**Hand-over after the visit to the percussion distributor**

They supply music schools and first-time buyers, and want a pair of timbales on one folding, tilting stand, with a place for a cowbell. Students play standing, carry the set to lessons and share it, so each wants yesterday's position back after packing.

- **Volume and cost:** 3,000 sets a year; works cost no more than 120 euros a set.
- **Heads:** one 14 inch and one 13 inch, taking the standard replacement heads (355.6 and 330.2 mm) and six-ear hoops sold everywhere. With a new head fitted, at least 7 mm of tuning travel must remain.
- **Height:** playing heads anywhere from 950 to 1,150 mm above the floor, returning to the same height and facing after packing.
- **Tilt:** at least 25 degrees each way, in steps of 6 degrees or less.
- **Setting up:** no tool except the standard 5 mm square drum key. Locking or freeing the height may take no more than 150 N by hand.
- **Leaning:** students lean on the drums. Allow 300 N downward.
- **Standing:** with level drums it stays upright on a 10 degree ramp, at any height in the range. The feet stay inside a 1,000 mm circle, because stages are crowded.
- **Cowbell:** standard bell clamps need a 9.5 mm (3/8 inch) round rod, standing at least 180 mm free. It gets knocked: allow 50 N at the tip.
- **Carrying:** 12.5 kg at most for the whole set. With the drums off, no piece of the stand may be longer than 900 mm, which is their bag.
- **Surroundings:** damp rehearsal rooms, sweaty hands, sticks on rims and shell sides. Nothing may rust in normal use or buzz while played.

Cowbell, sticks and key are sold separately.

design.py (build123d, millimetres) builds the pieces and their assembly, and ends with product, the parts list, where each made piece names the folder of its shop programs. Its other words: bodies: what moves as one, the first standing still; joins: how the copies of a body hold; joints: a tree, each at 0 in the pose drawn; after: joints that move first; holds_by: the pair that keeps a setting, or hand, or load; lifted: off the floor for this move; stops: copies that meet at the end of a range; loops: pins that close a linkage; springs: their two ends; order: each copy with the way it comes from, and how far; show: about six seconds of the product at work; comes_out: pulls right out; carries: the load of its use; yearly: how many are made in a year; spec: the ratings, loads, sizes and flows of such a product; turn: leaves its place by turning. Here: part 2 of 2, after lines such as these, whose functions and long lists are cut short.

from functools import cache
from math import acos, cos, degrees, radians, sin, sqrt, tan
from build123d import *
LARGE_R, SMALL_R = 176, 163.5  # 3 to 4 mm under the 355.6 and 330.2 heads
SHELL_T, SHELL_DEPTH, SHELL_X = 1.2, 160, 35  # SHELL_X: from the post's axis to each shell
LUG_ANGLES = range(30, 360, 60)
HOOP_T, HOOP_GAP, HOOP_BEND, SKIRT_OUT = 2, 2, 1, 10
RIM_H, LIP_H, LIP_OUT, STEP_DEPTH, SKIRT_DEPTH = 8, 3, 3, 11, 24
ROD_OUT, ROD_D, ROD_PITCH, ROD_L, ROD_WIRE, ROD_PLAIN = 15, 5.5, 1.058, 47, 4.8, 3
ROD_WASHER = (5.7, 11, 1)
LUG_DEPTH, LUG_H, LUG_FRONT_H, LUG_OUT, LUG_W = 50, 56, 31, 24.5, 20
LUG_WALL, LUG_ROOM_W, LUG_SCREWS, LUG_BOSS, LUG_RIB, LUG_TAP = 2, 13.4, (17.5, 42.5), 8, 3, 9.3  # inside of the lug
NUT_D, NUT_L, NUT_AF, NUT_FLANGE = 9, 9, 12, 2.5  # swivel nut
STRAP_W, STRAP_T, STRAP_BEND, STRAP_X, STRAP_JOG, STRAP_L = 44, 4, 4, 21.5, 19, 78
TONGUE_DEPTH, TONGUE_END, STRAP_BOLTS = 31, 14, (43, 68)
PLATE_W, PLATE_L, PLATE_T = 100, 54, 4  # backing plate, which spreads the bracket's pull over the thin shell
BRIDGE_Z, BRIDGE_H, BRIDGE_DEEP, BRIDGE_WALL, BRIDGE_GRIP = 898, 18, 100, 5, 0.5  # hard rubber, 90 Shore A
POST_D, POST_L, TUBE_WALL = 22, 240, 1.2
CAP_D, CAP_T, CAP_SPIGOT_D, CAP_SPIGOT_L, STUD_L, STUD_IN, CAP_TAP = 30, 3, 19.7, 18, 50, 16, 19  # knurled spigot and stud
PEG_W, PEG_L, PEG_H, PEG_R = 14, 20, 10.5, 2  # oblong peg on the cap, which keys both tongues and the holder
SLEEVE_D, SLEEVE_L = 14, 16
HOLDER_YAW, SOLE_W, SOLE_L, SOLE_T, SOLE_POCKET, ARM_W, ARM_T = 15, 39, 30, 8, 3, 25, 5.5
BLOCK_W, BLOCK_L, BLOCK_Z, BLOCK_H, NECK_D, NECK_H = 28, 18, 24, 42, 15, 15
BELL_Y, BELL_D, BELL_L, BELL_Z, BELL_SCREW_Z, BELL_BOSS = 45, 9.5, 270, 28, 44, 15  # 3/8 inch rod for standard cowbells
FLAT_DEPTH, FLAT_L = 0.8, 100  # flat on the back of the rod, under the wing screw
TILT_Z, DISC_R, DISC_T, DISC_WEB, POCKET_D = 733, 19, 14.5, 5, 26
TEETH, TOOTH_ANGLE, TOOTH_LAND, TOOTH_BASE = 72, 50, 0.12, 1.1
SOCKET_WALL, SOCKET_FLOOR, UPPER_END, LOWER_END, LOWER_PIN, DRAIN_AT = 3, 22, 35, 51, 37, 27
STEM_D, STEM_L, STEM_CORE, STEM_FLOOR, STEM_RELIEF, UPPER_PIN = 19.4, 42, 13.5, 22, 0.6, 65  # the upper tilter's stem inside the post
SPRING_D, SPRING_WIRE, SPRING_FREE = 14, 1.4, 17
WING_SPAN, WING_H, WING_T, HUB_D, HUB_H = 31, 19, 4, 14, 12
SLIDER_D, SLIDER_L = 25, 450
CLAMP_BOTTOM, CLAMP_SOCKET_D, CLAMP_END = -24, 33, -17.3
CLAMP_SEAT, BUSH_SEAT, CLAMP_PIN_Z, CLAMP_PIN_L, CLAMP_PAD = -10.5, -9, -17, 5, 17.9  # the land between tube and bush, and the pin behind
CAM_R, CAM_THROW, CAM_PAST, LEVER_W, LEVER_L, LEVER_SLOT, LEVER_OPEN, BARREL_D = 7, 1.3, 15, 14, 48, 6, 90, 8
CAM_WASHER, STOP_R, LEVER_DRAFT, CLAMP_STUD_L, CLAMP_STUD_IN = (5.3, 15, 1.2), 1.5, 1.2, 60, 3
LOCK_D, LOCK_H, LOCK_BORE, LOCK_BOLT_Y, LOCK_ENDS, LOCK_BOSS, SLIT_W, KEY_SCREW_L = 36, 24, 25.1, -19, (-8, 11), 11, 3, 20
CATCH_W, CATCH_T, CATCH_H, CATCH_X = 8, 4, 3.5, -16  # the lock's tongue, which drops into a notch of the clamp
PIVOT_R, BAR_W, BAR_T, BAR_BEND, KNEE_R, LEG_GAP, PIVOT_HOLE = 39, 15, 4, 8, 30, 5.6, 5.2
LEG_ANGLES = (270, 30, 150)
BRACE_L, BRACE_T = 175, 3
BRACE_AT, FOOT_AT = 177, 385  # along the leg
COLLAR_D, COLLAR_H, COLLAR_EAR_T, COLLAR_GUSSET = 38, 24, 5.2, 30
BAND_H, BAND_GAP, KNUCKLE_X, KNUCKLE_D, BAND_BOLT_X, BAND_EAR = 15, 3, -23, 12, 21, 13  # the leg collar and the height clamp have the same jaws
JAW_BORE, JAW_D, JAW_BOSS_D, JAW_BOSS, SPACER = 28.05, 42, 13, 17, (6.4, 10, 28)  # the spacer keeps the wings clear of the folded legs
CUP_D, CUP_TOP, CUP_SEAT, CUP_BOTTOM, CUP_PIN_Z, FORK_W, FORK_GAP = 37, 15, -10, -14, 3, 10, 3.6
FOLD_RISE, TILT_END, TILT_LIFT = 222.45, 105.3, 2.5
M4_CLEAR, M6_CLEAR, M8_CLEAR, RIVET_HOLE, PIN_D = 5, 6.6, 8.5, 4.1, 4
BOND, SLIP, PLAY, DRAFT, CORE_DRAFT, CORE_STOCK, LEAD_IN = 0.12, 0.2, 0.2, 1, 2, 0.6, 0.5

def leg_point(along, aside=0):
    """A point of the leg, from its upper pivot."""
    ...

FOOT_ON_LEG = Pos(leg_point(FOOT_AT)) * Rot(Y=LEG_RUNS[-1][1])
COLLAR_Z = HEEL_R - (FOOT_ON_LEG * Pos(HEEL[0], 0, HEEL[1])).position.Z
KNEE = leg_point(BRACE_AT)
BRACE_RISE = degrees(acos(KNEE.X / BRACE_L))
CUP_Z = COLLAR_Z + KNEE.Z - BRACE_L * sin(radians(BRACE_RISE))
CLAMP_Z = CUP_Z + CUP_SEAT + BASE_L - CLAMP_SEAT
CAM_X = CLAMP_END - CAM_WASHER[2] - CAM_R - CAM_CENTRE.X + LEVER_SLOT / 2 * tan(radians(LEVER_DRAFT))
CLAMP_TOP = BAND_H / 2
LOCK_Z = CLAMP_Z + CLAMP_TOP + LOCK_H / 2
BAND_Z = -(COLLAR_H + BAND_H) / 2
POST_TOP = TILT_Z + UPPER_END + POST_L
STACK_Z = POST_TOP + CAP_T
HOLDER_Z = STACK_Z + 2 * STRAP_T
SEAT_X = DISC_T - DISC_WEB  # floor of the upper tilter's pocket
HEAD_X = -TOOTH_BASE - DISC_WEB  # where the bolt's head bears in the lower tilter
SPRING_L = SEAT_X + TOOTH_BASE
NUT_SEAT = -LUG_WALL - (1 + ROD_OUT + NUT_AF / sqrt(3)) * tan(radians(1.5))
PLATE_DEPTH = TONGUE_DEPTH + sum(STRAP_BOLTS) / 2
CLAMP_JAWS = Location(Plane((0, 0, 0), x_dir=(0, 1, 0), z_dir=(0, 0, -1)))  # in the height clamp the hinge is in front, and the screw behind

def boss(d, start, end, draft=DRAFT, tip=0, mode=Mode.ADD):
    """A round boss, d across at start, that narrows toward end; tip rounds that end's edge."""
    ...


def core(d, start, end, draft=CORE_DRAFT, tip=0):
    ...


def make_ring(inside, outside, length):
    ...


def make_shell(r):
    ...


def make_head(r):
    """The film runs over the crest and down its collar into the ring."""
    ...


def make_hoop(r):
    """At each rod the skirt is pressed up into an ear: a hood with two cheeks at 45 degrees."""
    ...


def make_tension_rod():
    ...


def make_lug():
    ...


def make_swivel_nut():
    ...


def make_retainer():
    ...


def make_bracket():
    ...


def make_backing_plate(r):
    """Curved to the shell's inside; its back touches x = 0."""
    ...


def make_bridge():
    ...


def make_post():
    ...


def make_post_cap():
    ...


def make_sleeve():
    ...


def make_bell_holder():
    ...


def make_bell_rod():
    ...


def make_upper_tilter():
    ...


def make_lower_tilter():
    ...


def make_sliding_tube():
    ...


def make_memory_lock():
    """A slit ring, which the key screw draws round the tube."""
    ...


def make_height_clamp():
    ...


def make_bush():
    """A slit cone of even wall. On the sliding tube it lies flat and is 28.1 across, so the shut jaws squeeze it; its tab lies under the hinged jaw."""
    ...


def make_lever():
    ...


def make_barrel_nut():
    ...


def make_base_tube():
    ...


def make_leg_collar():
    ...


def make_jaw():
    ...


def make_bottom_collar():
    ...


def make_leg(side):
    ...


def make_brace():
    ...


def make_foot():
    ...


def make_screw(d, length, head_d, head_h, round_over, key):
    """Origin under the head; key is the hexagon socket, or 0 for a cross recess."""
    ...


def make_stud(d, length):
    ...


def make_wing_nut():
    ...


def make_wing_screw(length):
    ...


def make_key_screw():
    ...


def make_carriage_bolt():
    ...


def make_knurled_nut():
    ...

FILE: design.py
def make_headed_pin():
    with BuildPart() as pin:
        boss(7, (0, 0, 0), (0, 0, 2.2), 10, 1.5)
        Cylinder(PIN_D / 2, CLAMP_PIN_L, align=(Align.CENTER, Align.CENTER, Align.MAX))
    return pin.part

def make_lock_nut():
    with BuildPart() as nut:
        with BuildSketch():
            RegularPolygon(10 / 2, 6, major_radius=False)
        extrude(amount=5.2)
        boss(9.4, (0, 0, 5.2), (0, 0, 7), 20)
        Hole(6 / 2)
    return nut.part


def make_rivet(d, grip):
    with BuildPart() as rivet:
        with BuildSketch(Plane.XZ):
            with BuildLine():
                head, high = 0.875 * d, 0.6 * d
                Polyline((head, 0), (d / 2, 0), (d / 2, -grip), (head, -grip))
                TangentArc((0, high), (head, 0), tangent=(1, 0))
                TangentArc((0, -grip - high), (head, -grip), tangent=(1, 0))
                Line((0, high), (0, -grip - high))
            make_face()
        revolve(axis=Axis.Z)
    return rivet.part


def make_pivot_rivet(grip):
    """Semi-tubular: only its hollow end rolls over, so the shank doesn't swell in the holes."""
    with BuildPart() as rivet:
        boss(10, (0, 0, 0), (0, 0, 1.6), 10, 1.2)
        boss(8, (0, 0, -grip), (0, 0, -grip - 1.2), 10, 0.9)
        Cylinder(5 / 2, grip, align=(Align.CENTER, Align.CENTER, Align.MAX))
        core(4.4, (0, 0, -grip - 1.2), (0, 0, 1.5 - grip), 15)
    return rivet.part


def toward(point, way, spin=0):
    """A place whose z axis points the given way."""
    return Location(Plane(point, z_dir=way, x_dir=(0, 0, 1) if abs(way[2]) < 0.5 else (1, 0, 0))) * Rot(Z=spin)


X, Y, Z, LEFT, FRONT, DOWN = (1, 0, 0), (0, 1, 0), (0, 0, 1), (-1, 0, 0), (0, -1, 0), (0, 0, -1)
LARGE = Pos(-SHELL_X - LARGE_R, 0, STACK_Z + TONGUE_DEPTH)
SMALL = Pos(SHELL_X + SMALL_R, 0, STACK_Z + STRAP_T + TONGUE_DEPTH) * Rot(Z=180)
DRUMS = ((LARGE, LARGE_R), (SMALL, SMALL_R))
LUGS = [drum * Rot(Z=angle) * Pos(r, 0, -LUG_DEPTH) for drum, r in DRUMS for angle in LUG_ANGLES]
EARS = [lug * Pos(ROD_OUT, 0, LUG_DEPTH - STEP_DEPTH + HOOP_T) for lug in LUGS]
HOLDER = Pos(Z=HOLDER_Z) * Rot(Z=HOLDER_YAW)
LEGS = [Rot(Z=angle) * Pos(PIVOT_R, 0, COLLAR_Z) for angle in LEG_ANGLES]
BRACES = [Rot(Z=angle) * Pos(PIVOT_R, 0, CUP_Z) for angle in LEG_ANGLES]
JAWS = (Pos(Z=COLLAR_Z + BAND_Z), Pos(Z=CLAMP_Z) * CLAMP_JAWS)
LEG_GRIP, FORK_GRIP = LEG_GAP + 2 * BAR_T, FORK_W + PLAY

if __name__ == "__main__":
    lug, swivel_nut, retainer, tension_rod = make_lug(), make_swivel_nut(), make_retainer(), make_tension_rod()
    bracket, wing_nut, jaw, jaw_rivet = make_bracket(), make_wing_nut(), make_jaw(), make_rivet(4, BAND_H)
    left_leg, right_leg, brace, foot = make_leg(1), make_leg(-1), make_brace(), make_foot()
    lug_screw, bracket_bolt, lock_nut = make_screw(4, 10, 8, 3.1, 1.6, 0), make_screw(6, 20, 10.5, 3.3, 2.8, 4), make_lock_nut()
    rod_washer, lug_washer, brace_washer = make_ring(*ROD_WASHER), make_ring(4.3, 9, 0.8), make_ring(5.3, 10, 1)
    leg_rivet, fork_rivet = make_pivot_rivet(LEG_GRIP), make_pivot_rivet(FORK_GRIP)
    washer_x, nut_x = -SHELL_T - 0.06, -SHELL_T - PLATE_T - 0.08  # flat faces touch the curved wall with their rims
    assembly = Compound(children=[
        LARGE * make_shell(LARGE_R),  # Large shell-1
        SMALL * make_shell(SMALL_R),  # Small shell-1
        LARGE * make_head(LARGE_R),  # Large head-1
        SMALL * make_head(SMALL_R),  # Small head-1
        LARGE * make_hoop(LARGE_R),  # Large hoop-1
        SMALL * make_hoop(SMALL_R),  # Small hoop-1
        *[place * lug for place in LUGS],  # Lug
        *[place * Pos(ROD_OUT, 0, NUT_SEAT) * swivel_nut for place in LUGS],  # Swivel nut
        *[place * Pos(Z=NUT_SEAT - NUT_FLANGE) * retainer for place in LUGS],  # Nut retainer
        *[place * toward((washer_x, 0, -z), LEFT) * lug_washer for place in LUGS for z in LUG_SCREWS],  # Lug washer
        *[place * toward((washer_x - 0.8, 0, -z), LEFT) * lug_screw for place in LUGS for z in LUG_SCREWS],  # Lug screw, thread lock
        *[place * rod_washer for place in EARS],  # Rod washer
        *[place * Pos(Z=ROD_WASHER[2]) * tension_rod for place in EARS],  # Tension rod
        *[drum * Pos(r + SHELL_X, 0, -TONGUE_DEPTH) * Rot(Z=180) * bracket for drum, r in DRUMS],  # Drum bracket
        LARGE * Pos(LARGE_R - SHELL_T, 0, -PLATE_DEPTH) * make_backing_plate(LARGE_R),  # Large backing plate-1
        SMALL * Pos(SMALL_R - SHELL_T, 0, -PLATE_DEPTH) * make_backing_plate(SMALL_R),  # Small backing plate-1
        *[drum * toward((r + STRAP_T, 0, -TONGUE_DEPTH - z), X) * bracket_bolt for drum, r in DRUMS for z in STRAP_BOLTS],  # Bracket bolt
        *[drum * toward((r + nut_x, 0, -TONGUE_DEPTH - z), LEFT) * lock_nut for drum, r in DRUMS for z in STRAP_BOLTS],  # Bracket nut
        Pos(Z=BRIDGE_Z) * make_bridge(),  # Bridge-1
        Pos(Z=POST_TOP - POST_L) * make_post(),  # Post-1
        Pos(Z=POST_TOP) * make_post_cap(),  # Post cap-1
        Pos(Z=STACK_Z + PEG_H - STUD_IN + STUD_L) * make_stud(8, STUD_L),  # Stud, thread lock-1
        HOLDER * make_bell_holder(),  # Bell holder-1
        Pos(Z=HOLDER_Z + SOLE_T) * make_sleeve(),  # Sleeve-1
        Pos(Z=HOLDER_Z + SOLE_T + SLEEVE_L) * Rot(Z=120) * wing_nut,  # Top wing nut-1
        HOLDER * Pos(0, BELL_Y, BELL_Z) * make_bell_rod(),  # Bell rod-1
        HOLDER * toward((0, BELL_Y + BELL_D / 2 - FLAT_DEPTH + 16, BELL_SCREW_Z), Y) * make_wing_screw(16),  # Bell wing screw-1
        toward((0, 0, TILT_Z), LEFT) * make_upper_tilter(),  # Upper tilter-1
        toward((0, 0, TILT_Z), X, 180) * make_lower_tilter(),  # Lower tilter-1
        toward((-POST_D / 2, 0, TILT_Z + UPPER_PIN), X) * make_ring(2.4, PIN_D, POST_D),  # Post pin-1
        toward((-15, 0, TILT_Z - LOWER_PIN), X) * make_ring(2.4, PIN_D, 30),  # Tilter pin-1
        toward((HEAD_X, 0, TILT_Z), LEFT) * make_carriage_bolt(),  # Tilter bolt-1
        toward((-TOOTH_BASE, 0, TILT_Z), X) * make_ring(SPRING_D - 2 * SPRING_WIRE, SPRING_D, SPRING_L),  # Tilter spring-1
        toward((DISC_T, 0, TILT_Z), X) * make_ring(8.4, 16, 1.6),  # Tilter washer-1
        toward((DISC_T + 1.6, 0, TILT_Z), X) * wing_nut,  # Tilter wing nut-1
        Pos(Z=TILT_Z - SOCKET_FLOOR - SLIDER_L) * make_sliding_tube(),  # Sliding tube-1
        Pos(Z=LOCK_Z) * make_memory_lock(),  # Memory lock-1
        toward((LOCK_ENDS[0], LOCK_BOLT_Y, LOCK_Z), LEFT) * make_key_screw(),  # Key screw-1
        Pos(Z=CLAMP_Z) * make_height_clamp(),  # Height clamp-1
        Pos(Z=CLAMP_Z + BUSH_SEAT) * make_bush(),  # Split bush-1
        toward((0, CLAMP_PAD, CLAMP_Z + CLAMP_PIN_Z), Y) * make_headed_pin(),  # Clamp pin-1
        Pos(CAM_X, BAND_BOLT_X, CLAMP_Z) * make_lever(),  # Cam lever-1
        Pos(CAM_X, BAND_BOLT_X, CLAMP_Z) * Rot(X=90) * make_barrel_nut(),  # Barrel nut-1
        toward((CLAMP_END, BAND_BOLT_X, CLAMP_Z), LEFT) * make_ring(*CAM_WASHER),  # Cam washer-1
        toward((CAM_X - CLAMP_STUD_IN + CLAMP_STUD_L, BAND_BOLT_X, CLAMP_Z), X) * make_stud(5, CLAMP_STUD_L),  # Clamp stud, thread lock-1
        toward((JAW_BOSS, BAND_BOLT_X, CLAMP_Z), X) * make_knurled_nut(),  # Thumb nut-1
        Pos(Z=CUP_Z + CUP_SEAT) * make_base_tube(),  # Base tube-1
        Pos(Z=COLLAR_Z) * make_leg_collar(),  # Leg collar-1
        *[place * jaw for place in JAWS],  # Collar jaw
        *[place * Pos(KNUCKLE_X, 0, BAND_H / 2) * jaw_rivet for place in JAWS],  # Jaw rivet
        toward((BAND_BOLT_X, JAW_BOSS, COLLAR_Z + BAND_Z), Y) * make_ring(*SPACER),  # Collar spacer-1
        toward((BAND_BOLT_X, JAW_BOSS + SPACER[2], COLLAR_Z + BAND_Z), Y) * make_wing_screw(60),  # Collar wing screw-1
        Pos(Z=CUP_Z) * make_bottom_collar(),  # Bottom collar-1
        toward((-35 / 2, 0, CUP_Z + CUP_PIN_Z), X) * make_ring(2.4, PIN_D, 35),  # Collar pin-1
        *[place * left_leg for place in LEGS],  # Left leg strip
        *[place * right_leg for place in LEGS],  # Right leg strip
        *[place * FOOT_ON_LEG * foot for place in LEGS],  # Foot
        *[place * Rot(Y=-BRACE_RISE) * Rot(X=90) * brace for place in BRACES],  # Brace
        *[place * toward(leg_point(BRACE_AT, side * (BRACE_T / 2 + 0.15)), (0, side, 0)) * brace_washer for place in LEGS for side in (1, -1)],  # Brace washer
        *[place * toward(leg_point(along, -LEG_GRIP / 2), FRONT) * leg_rivet for along in (0, BRACE_AT) for place in LEGS],  # Leg rivet
        *[place * toward((0, -FORK_GRIP / 2, 0), FRONT) * fork_rivet for place in BRACES],  # Brace rivet
    ])


def made(folder, material, finish, **more):
    return {"folder": folder, "material": material, "finish": finish, **more}


def bought(name, finish="chrome", **more):
    return {"bought": name, "finish": finish, **more}

def thread(male, d, pitch, start, end):
    return {"male": male, "d": d, "pitch": pitch, "from": start, "to": end}


def put(copies, way=Z, travel=40):
    return {"put": copies if isinstance(copies, list) else [copies], "from": list(way), "travel": travel}


def copies(name, numbers):
    return [f"{name}-{n}" for n in numbers]


def axis_of(place, way=X):
    return list((place * Pos(way)).position - place.position)


def lug_steps(n):
    inward = Vector(axis_of(LUGS[n - 1], LEFT))
    drop = Vector(0, 0, NUT_FLANGE - NUT_L - 0.3)
    return {"group": f"lug {n}", "steps": [{"put": [f"Lug-{n}"]}, {"put": [f"Swivel nut-{n}"], "path": [list(drop), list(inward * LUG_OUT)]}, put(f"Nut retainer-{n}", inward, LUG_OUT)]}


def drum_steps(size, k):
    lugs, bolts, inward = range(6 * k - 5, 6 * k + 1), (2 * k - 1, 2 * k), axis_of(DRUMS[k - 1][0], LEFT)
    steps = [{"put": [f"{size} shell-1"]}]
    for n in lugs:
        inside = axis_of(LUGS[n - 1], LEFT)
        steps += [put(f"@lug {n}", axis_of(LUGS[n - 1])), *[put(copies(name, (2 * n - 1, 2 * n)), inside) for name in ("Lug washer", "Lug screw, thread lock")]]
    steps += [put(f"Drum bracket-{k}", -Vector(inward)), put(copies("Bracket bolt", bolts), -Vector(inward), 60), put(f"{size} backing plate-1", inward), put(copies("Bracket nut", bolts), inward),
              put(f"{size} head-1"), put(f"{size} hoop-1"), put(copies("Rod washer", lugs)), put(copies("Tension rod", lugs), Z, 70)]
    return [*[lug_steps(n) for n in lugs], {"group": f"{size} drum", "steps": steps}]


def leg_steps(n):
    left, right = axis_of(LEGS[n - 1], Y), axis_of(LEGS[n - 1], FRONT)
    return [put(f"Brace-{n}", axis_of(LEGS[n - 1])), put(f"Brace rivet-{n}", right), put(f"Brace washer-{2 * n - 1}", left), put(f"Brace washer-{2 * n}", right),
            put(f"Left leg strip-{n}", left, 15), put(f"Right leg strip-{n}", right, 15), put(copies("Leg rivet", (n, n + 3)), right, 20), put(f"Foot-{n}", axis_of(LEGS[n - 1] * FOOT_ON_LEG), 50)]

def screw_joint(name, on, moves, at, way, pitch, turns):
    return {"name": name, "type": "screw", "on": on, "moves": moves, "at": list(at), "axis": list(way), "pitch": pitch, "range": [0, 360 * turns], "comes_out": True}


SHEET, BAR, STRONG, BLACK = "steel DC01", "mild steel S235", "structural steel S355", "black paint"
ZINC = "zinc"  # die-casting alloy ZP5
FOLD = (CUP_Z + CUP_TOP - COLLAR_Z + COLLAR_H / 2 + BAND_H, FOLD_RISE)
LOCK_TRAVEL = TILT_Z - LOWER_END - LOCK_Z - LOCK_H / 2
PULL_OUT = CLAMP_Z + CLAMP_TOP - (TILT_Z - SOCKET_FLOOR - SLIDER_L)
ALL_ROUND = [-180, 180]
BELL_DROP = BRIDGE_Z + BRIDGE_H - HOLDER_Z - BELL_Z
DRUM_PIECES = [f"{size} {name}-1" for size in ("Large", "Small") for name in ("shell", "head", "hoop", "backing plate")] + [
    copy for name, count in (("Lug", 12), ("Swivel nut", 12), ("Nut retainer", 12), ("Lug washer", 24), ("Lug screw, thread lock", 24), ("Rod washer", 12),
                             ("Drum bracket", 2), ("Bracket bolt", 4), ("Bracket nut", 4)) for copy in copies(name, range(1, count + 1))]

product = {
    "name": "Timbales on a tripod stand",
    "yearly": 3000,
    "pieces": {
        "Large shell": made("large_shell", SHEET, "chrome"),
        "Small shell": made("small_shell", SHEET, "chrome"),
        "Lug": made("lug", ZINC, "chrome"),
        "Swivel nut": made("swivel_nut", "cold-heading steel C10C", "chrome", threads=[thread(False, ROD_D, ROD_PITCH, [0, 0, NUT_L - NUT_FLANGE], [0, 0, -NUT_FLANGE])]),
        "Nut retainer": made("retainer", "rubber EPDM", "black rubber"),
        "Tension rod": made("tension_rod", "cold-heading steel C10C", "chrome", threads=[thread(True, ROD_D, ROD_PITCH, [0, 0, -ROD_PLAIN], [0, 0, -ROD_L])]),
        "Drum bracket": made("bracket", STRONG, "chrome"),
        "Large backing plate": made("large_plate", STRONG, "zinc steel"),  # one blank, rolled to each shell
        "Small backing plate": made("small_plate", STRONG, "zinc steel"),
        "Bridge": made("bridge", "rubber EPDM", "black rubber"),
        "Post": made("post", STRONG, "chrome"),
        "Post cap": made("post_cap", "free-cutting steel 11SMnPb30", "chrome"),
        "Bell holder": made("bell_holder", ZINC, "chrome"),
        "Sleeve": made("sleeve", "free-cutting steel 11SMnPb30", "chrome"),
        "Bell rod": made("bell_rod", BAR, "chrome"),
        "Upper tilter": made("upper_tilter", ZINC, BLACK),
        "Lower tilter": made("lower_tilter", ZINC, BLACK),
        "Tilter spring": made("spring", "stainless steel 304", "stainless steel"),
        "Sliding tube": made("sliding_tube", BAR, "chrome"),
        "Memory lock": made("memory_lock", ZINC, BLACK),
        "Height clamp": made("height_clamp", ZINC, BLACK),
        "Split bush": made("bush", "PA6", "black plastic", flexible=True),
        "Cam lever": made("lever", ZINC, BLACK),
        "Barrel nut": made("barrel_nut", "free-cutting steel 11SMnPb30", "zinc steel"),
        "Base tube": made("base_tube", BAR, "chrome"),
        "Leg collar": made("leg_collar", ZINC, BLACK),
        "Collar jaw": made("jaw", ZINC, BLACK),
        "Bottom collar": made("bottom_collar", ZINC, BLACK),
        "Left leg strip": made("left_leg", STRONG, BLACK),
        "Right leg strip": made("right_leg", STRONG, BLACK),
        "Brace": made("brace", BAR, BLACK),
        "Foot": made("foot", "rubber EPDM", "black rubber"),
        "Large head": bought("drum head 14 inch, polyester film locked in an aluminium ring", "white plastic", material="PET", grams=120),
        "Small head": bought("drum head 13 inch, polyester film locked in an aluminium ring", "white plastic", material="PET", grams=110),
        "Large hoop": bought("triple-flanged drum hoop 14 inch, 6 ears", material="steel"),
        "Small hoop": bought("triple-flanged drum hoop 13 inch, 6 ears", material="steel"),
        **{name: bought(f"wing nut M8, {WING_SPAN} across the wings", finish, material="steel", threads=[thread(False, 8, 1.25, [0, 0, 0], [0, 0, HUB_H])])
           for name, finish in (("Top wing nut", "chrome"), ("Tilter wing nut", "blackened steel"))},
        "Lug washer": bought("ISO7089 M4"),
        "Lug screw, thread lock": bought("ISO7045 M4x10"),
        "Rod washer": bought("tension rod washer No. 12, 5.7 x 11 x 1", material="steel"),
        "Bracket bolt": bought("ISO7380 M6x20"),
        "Bracket nut": bought("ISO7040 M6"),
        "Stud, thread lock": bought(f"ROD M8x{STUD_L}"),
        "Bell wing screw": bought("wing screw DIN 316 M6x16", material="steel", threads=[thread(True, 6, 1, [0, 0, 0], [0, 0, -16])]),
        "Collar wing screw": bought("wing screw DIN 316 M6x60", "zinc steel", material="steel", threads=[thread(True, 6, 1, [0, 0, 0], [0, 0, -60])]),
        "Collar spacer": bought("spacer sleeve 6.4 x 10 x 28", "blackened steel", material="steel"),
        "Key screw": bought(f"drum key screw M5x{KEY_SCREW_L}, 5 mm square head with collar", material="steel", threads=[thread(True, 5, 0.8, [0, 0, 0], [0, 0, -KEY_SCREW_L])]),
        "Tilter bolt": bought("carriage bolt DIN 603 M8x35", "zinc steel", material="steel", threads=[thread(True, 8, 1.25, [0, 0, -13], [0, 0, -35])]),
        "Tilter washer": bought("ISO7089 M8", "blackened steel"),
        "Cam washer": bought("large washer DIN 9021 M5", "blackened steel", material="steel"),
        "Clamp stud, thread lock": bought(f"ROD M5x{CLAMP_STUD_L}", "zinc steel"),
        "Thumb nut": bought("DIN466 M5"),  # sets the pull of the cam
        "Tilter pin": bought("spring pin ISO 8752 4x30", "blackened steel", material="spring steel"),
        "Collar pin": bought("spring pin ISO 8752 4x35", "blackened steel", material="spring steel"),
        "Clamp pin": bought(f"grooved pin with round head ISO 8746 4x{CLAMP_PIN_L}", "blackened steel", material="steel"),  # its head stops it 0.4 short of the sliding tube
        "Post pin": bought(f"spring pin ISO 8752 4x{POST_D}", "zinc steel", material="spring steel"),
        "Jaw rivet": bought(f"RIVET 4x{BAND_H}", "blackened steel"),
        "Leg rivet": bought("semi-tubular rivet DIN 6791 5x16", "zinc steel", material="steel", set=True),  # pivot rivets are rolled to a stop, so that they turn
        "Brace rivet": bought("semi-tubular rivet DIN 6791 5x13", "zinc steel", material="steel", set=True),
        "Brace washer": bought("NYLON M5", "black plastic"),
    },
    "bodies": {
        "base": ["Base tube-1"],
        "collar": ["Leg collar-1", "Collar jaw-1", "Jaw rivet-1", "Collar spacer-1", *copies("Leg rivet", (1, 2, 3))],
        "collar screw": ["Collar wing screw-1"],
        **{f"leg {n}": [f"Left leg strip-{n}", f"Right leg strip-{n}", f"Foot-{n}", f"Leg rivet-{n + 3}", *copies("Brace washer", (2 * n - 1, 2 * n))] for n in (1, 2, 3)},
        **{f"brace {n}": [f"Brace-{n}"] for n in (1, 2, 3)},
        "lever": ["Cam lever-1"],
        "thumb nut": ["Thumb nut-1"],
        "column": ["Sliding tube-1", "Lower tilter-1", "Tilter pin-1", "Tilter spring-1"],
        "tilter bolt": ["Tilter bolt-1"],
        "lock": ["Memory lock-1"],
        "key screw": ["Key screw-1"],
        "tilter nut": ["Tilter wing nut-1"],
        "drums": ["Upper tilter-1", "Tilter washer-1", "Post pin-1", "Post-1", "Post cap-1", "Stud, thread lock-1", "Bridge-1", "Bell holder-1", "Sleeve-1", *DRUM_PIECES],
        "top nut": ["Top wing nut-1"],
        **{f"rod {n}": [f"Tension rod-{n}"] for n in range(1, 13)},
        "bell rod": ["Bell rod-1"],
        "bell screw": ["Bell wing screw-1"],
    },
    "joins": [
        ["Post cap-1", "Post-1", "press"],  # on its knurl
        ["Bridge-1", "Post-1", "press"],  # it only takes the inward thrust of both shells
        # Each tube is bedded in retaining compound, and pinned across
        ["Post-1", "Upper tilter-1", "glue"], ["Sliding tube-1", "Lower tilter-1", "glue"], ["Base tube-1", "Height clamp-1", "glue"], ["Base tube-1", "Bottom collar-1", "glue"],
        ["Post pin-1", "Upper tilter-1", "press"], ["Tilter pin-1", "Lower tilter-1", "press"], ["Clamp pin-1", "Height clamp-1", "press"], ["Collar pin-1", "Bottom collar-1", "press"],
        *[[f"Foot-{n}", f"{hand} leg strip-{n}", "press"] for n in (1, 2, 3) for hand in ("Left", "Right")],
    ],
    "joints": [
        screw_joint("collar screw", "collar", "collar screw", (BAND_BOLT_X, 0, COLLAR_Z + BAND_Z), Y, 1, 12),
        {"name": "fold", "type": "slide", "on": "base", "moves": "collar", "at": [0, 0, COLLAR_Z], "axis": Z, "range": FOLD, "after": {"collar screw": 360},
         "holds_by": ["Collar jaw-1", "Base tube-1"], "lifted": True},  # the slack jaw also swings a degree on its rivet, and the tube can turn in it
        *[{"name": f"leg {n}", "type": "hinge", "on": "collar", "moves": f"leg {n}", "at": list(place.position), "axis": axis_of(place, Y)} for n, place in enumerate(LEGS, 1)],
        *[{"name": f"brace {n}", "type": "hinge", "on": "base", "moves": f"brace {n}", "at": list(place.position), "axis": axis_of(place, Y)} for n, place in enumerate(BRACES, 1)],
        # The thumb nut is set so that the shut cam pulls the hinged jaw onto the bush with about 1,000 N; the open lever lets the jaw swing a degree
        {"name": "lever", "type": "hinge", "on": "base", "moves": "lever", "at": [CAM_X, BAND_BOLT_X, CLAMP_Z], "axis": Y, "range": [0, LEVER_OPEN], "holds_by": ["Cam lever-1", "Cam washer-1"]},
        screw_joint("thumb nut", "base", "thumb nut", (JAW_BOSS, BAND_BOLT_X, CLAMP_Z), X, 0.8, 17),
        {"name": "height", "type": "turn-slide", "on": "base", "moves": "column", "at": [0, 0, CLAMP_Z], "axis": Z, "range": {"slide": [-LOCK_TRAVEL, PULL_OUT], "turn": ALL_ROUND},
         "comes_out": True, "after": {"lever": LEVER_OPEN, "key screw": 360, "memory.slide": LOCK_TRAVEL}, "holds_by": ["Split bush-1", "Sliding tube-1"]},
        screw_joint("key screw", "lock", "key screw", (0, LOCK_BOLT_Y, LOCK_Z), LEFT, 0.8, 14),
        {"name": "memory", "type": "turn-slide", "on": "column", "moves": "lock", "at": [0, 0, LOCK_Z], "axis": Z, "range": {"slide": [0, LOCK_TRAVEL], "turn": ALL_ROUND},
         "after": {"key screw": 360, "memory.slide": 2 * CATCH_H}, "holds_by": ["Memory lock-1", "Sliding tube-1"]},
        {"name": "tilter bolt", "type": "slide", "on": "column", "moves": "tilter bolt", "at": [0, 0, TILT_Z], "axis": LEFT, "range": [0, TILT_LIFT],
         "after": {"tilter nut": 720}},  # its end play with the nut two turns slack; with the nut off it pulls right out
        screw_joint("tilter nut", "tilter bolt", "tilter nut", (0, 0, TILT_Z), X, 1.25, 12),
        {"name": "tilt", "type": "turn-slide", "on": "column", "moves": "drums", "at": [0, 0, TILT_Z], "axis": X, "range": {"slide": [0, TILT_LIFT], "turn": [-TILT_END, TILT_END]},
         "after": {"tilter nut": 720, "tilt.slide": TILT_LIFT}, "holds_by": ["Upper tilter-1", "Lower tilter-1"]},
        screw_joint("top nut", "drums", "top nut", (0, 0, HOLDER_Z), Z, 1.25, 10),
        *[screw_joint(f"tune {n}", "drums", f"rod {n}", place.position, Z, ROD_PITCH, 10) for n, place in enumerate(EARS, 1)],
        screw_joint("bell screw", "drums", "bell screw", (HOLDER * Pos(0, BELL_Y, BELL_SCREW_Z)).position, axis_of(HOLDER, Y), 1, 11),
        {"name": "bell rod", "type": "turn-slide", "on": "drums", "moves": "bell rod", "at": list((HOLDER * Pos(0, BELL_Y, BELL_SCREW_Z)).position), "axis": Z,
         "range": {"slide": [BELL_DROP, BLOCK_H + NECK_H], "turn": ALL_ROUND}, "comes_out": True, "after": {"bell screw": 360}, "holds_by": ["Bell wing screw-1", "Bell rod-1"]},
    ],
    "loops": [{"between": [f"leg {n}", f"brace {n}"], "at": list((place * Pos(KNEE)).position), "axis": axis_of(place, Y)} for n, place in enumerate(LEGS, 1)],
    "stops": [
        {"joint": "fold", "at": FOLD[0], "between": ["Leg collar-1", "Bottom collar-1"]},
        {"joint": "fold", "at": FOLD[1], "between": ["Left leg strip-1", "Bottom collar-1"]},
        {"joint": "lever", "at": 0, "between": ["Cam lever-1", "Cam washer-1"]},
        {"joint": "lever", "at": LEVER_OPEN, "between": ["Cam lever-1", "Clamp stud, thread lock-1"]},
        {"joint": "tilter bolt", "at": 0, "between": ["Tilter bolt-1", "Lower tilter-1"]},
        {"joint": "tilter bolt", "at": TILT_LIFT, "between": ["Tilter wing nut-1", "Tilter washer-1"]},
        *[{"joint": "tilt.turn", "at": at, "between": ["Upper tilter-1", "Lower tilter-1"]} for at in (-TILT_END, TILT_END)],
        {"joint": "memory.slide", "at": 0, "between": ["Memory lock-1", "Height clamp-1"]},
        {"joint": "memory.slide", "at": LOCK_TRAVEL, "between": ["Memory lock-1", "Lower tilter-1"]},
        {"joint": "height.slide", "at": -LOCK_TRAVEL, "between": ["Memory lock-1", "Height clamp-1"]},
        {"joint": "bell rod.slide", "at": BELL_DROP, "between": ["Bell rod-1", "Bridge-1"]},
    ],
    "springs": [{"copy": "Tilter spring-1", "from": ["column", [-TOOTH_BASE, 0, TILT_Z]], "to": ["drums", [SEAT_X, 0, TILT_Z]]}],
    "order": [
        *drum_steps("Large", 1), *drum_steps("Small", 2),
        {"group": "leg clamp", "steps": [{"put": ["Leg collar-1"]}, put("Collar jaw-1", DOWN), put("Jaw rivet-1", DOWN)]},
        {"group": "height clamp", "steps": [{"put": ["Height clamp-1"]}, put("Split bush-1"), put("Collar jaw-2"), put("Jaw rivet-2")]},
        {"group": "lever", "steps": [{"put": ["Cam lever-1"]}, put("Barrel nut-1", Y), put("Clamp stud, thread lock-1", X)]},
        {"group": "post", "steps": [{"put": ["Post-1"]}, put("Bridge-1", Z, 120), put("Post cap-1"), put("Stud, thread lock-1"), put("Upper tilter-1", DOWN, 50), put("Post pin-1", LEFT)]},
        {"group": "column", "steps": [{"put": ["Sliding tube-1"]}, put("Lower tilter-1"), put("Tilter pin-1", LEFT), put("Memory lock-1", DOWN, 320), put("Key screw-1", LEFT),
                                      put("Tilter bolt-1", LEFT, 50), put("Tilter spring-1", X), put("@post", X), put("Tilter washer-1", X), put("Tilter wing nut-1", X)]},
        {"put": ["Base tube-1"]}, put("Bottom collar-1", DOWN), put("Collar pin-1", LEFT), put("@leg clamp", Z, 350), put("@height clamp"), put("Clamp pin-1", Y),
        put("Cam washer-1", LEFT), put("@lever", LEFT, 70), put("Thumb nut-1", X),
        *leg_steps(1), *leg_steps(2), *leg_steps(3), put("Collar spacer-1", Y), put("Collar wing screw-1", Y, 70),
        put("@column", Z, 290), put("@Large drum", Z, 200), put("@Small drum", Z, 200),
        put("Bell holder-1", Z, 60), put("Sleeve-1", Z, 60), put("Top wing nut-1"), put("Bell rod-1", Z, 70), put("Bell wing screw-1", axis_of(HOLDER, Y)),
    ],
    "show": [
        {"move": {"lever": LEVER_OPEN}, "seconds": 0.5}, {"move": {"height.slide": 120}, "seconds": 1}, {"move": {"lever": 0}, "seconds": 0.5},
        {"move": {"tilter nut": 720, "tilt.slide": TILT_LIFT}, "seconds": 0.6}, {"move": {"tilt.turn": 20}, "seconds": 1}, {"move": {"tilt.turn": 0}, "seconds": 0.7},
        {"move": {"collar screw": 360}, "seconds": 0.4}, {"move": {"fold": FOLD[1]}, "seconds": 1.3}, {"move": {"collar screw": 0}, "seconds": 0.4},
    ],
    "carries": [{"on": ["Large hoop-1", "Small hoop-1"], "newtons": 300}],
    "spec": {"grams": 10000, "loads": [{"joint": "lever", "newtons": 150}, {"on": "Large hoop-1", "newtons": 500, "way": DOWN, "at": list(EARS[0].position)}, {"on": "Bell rod-1", "newtons": 50, "way": FRONT}]},
}
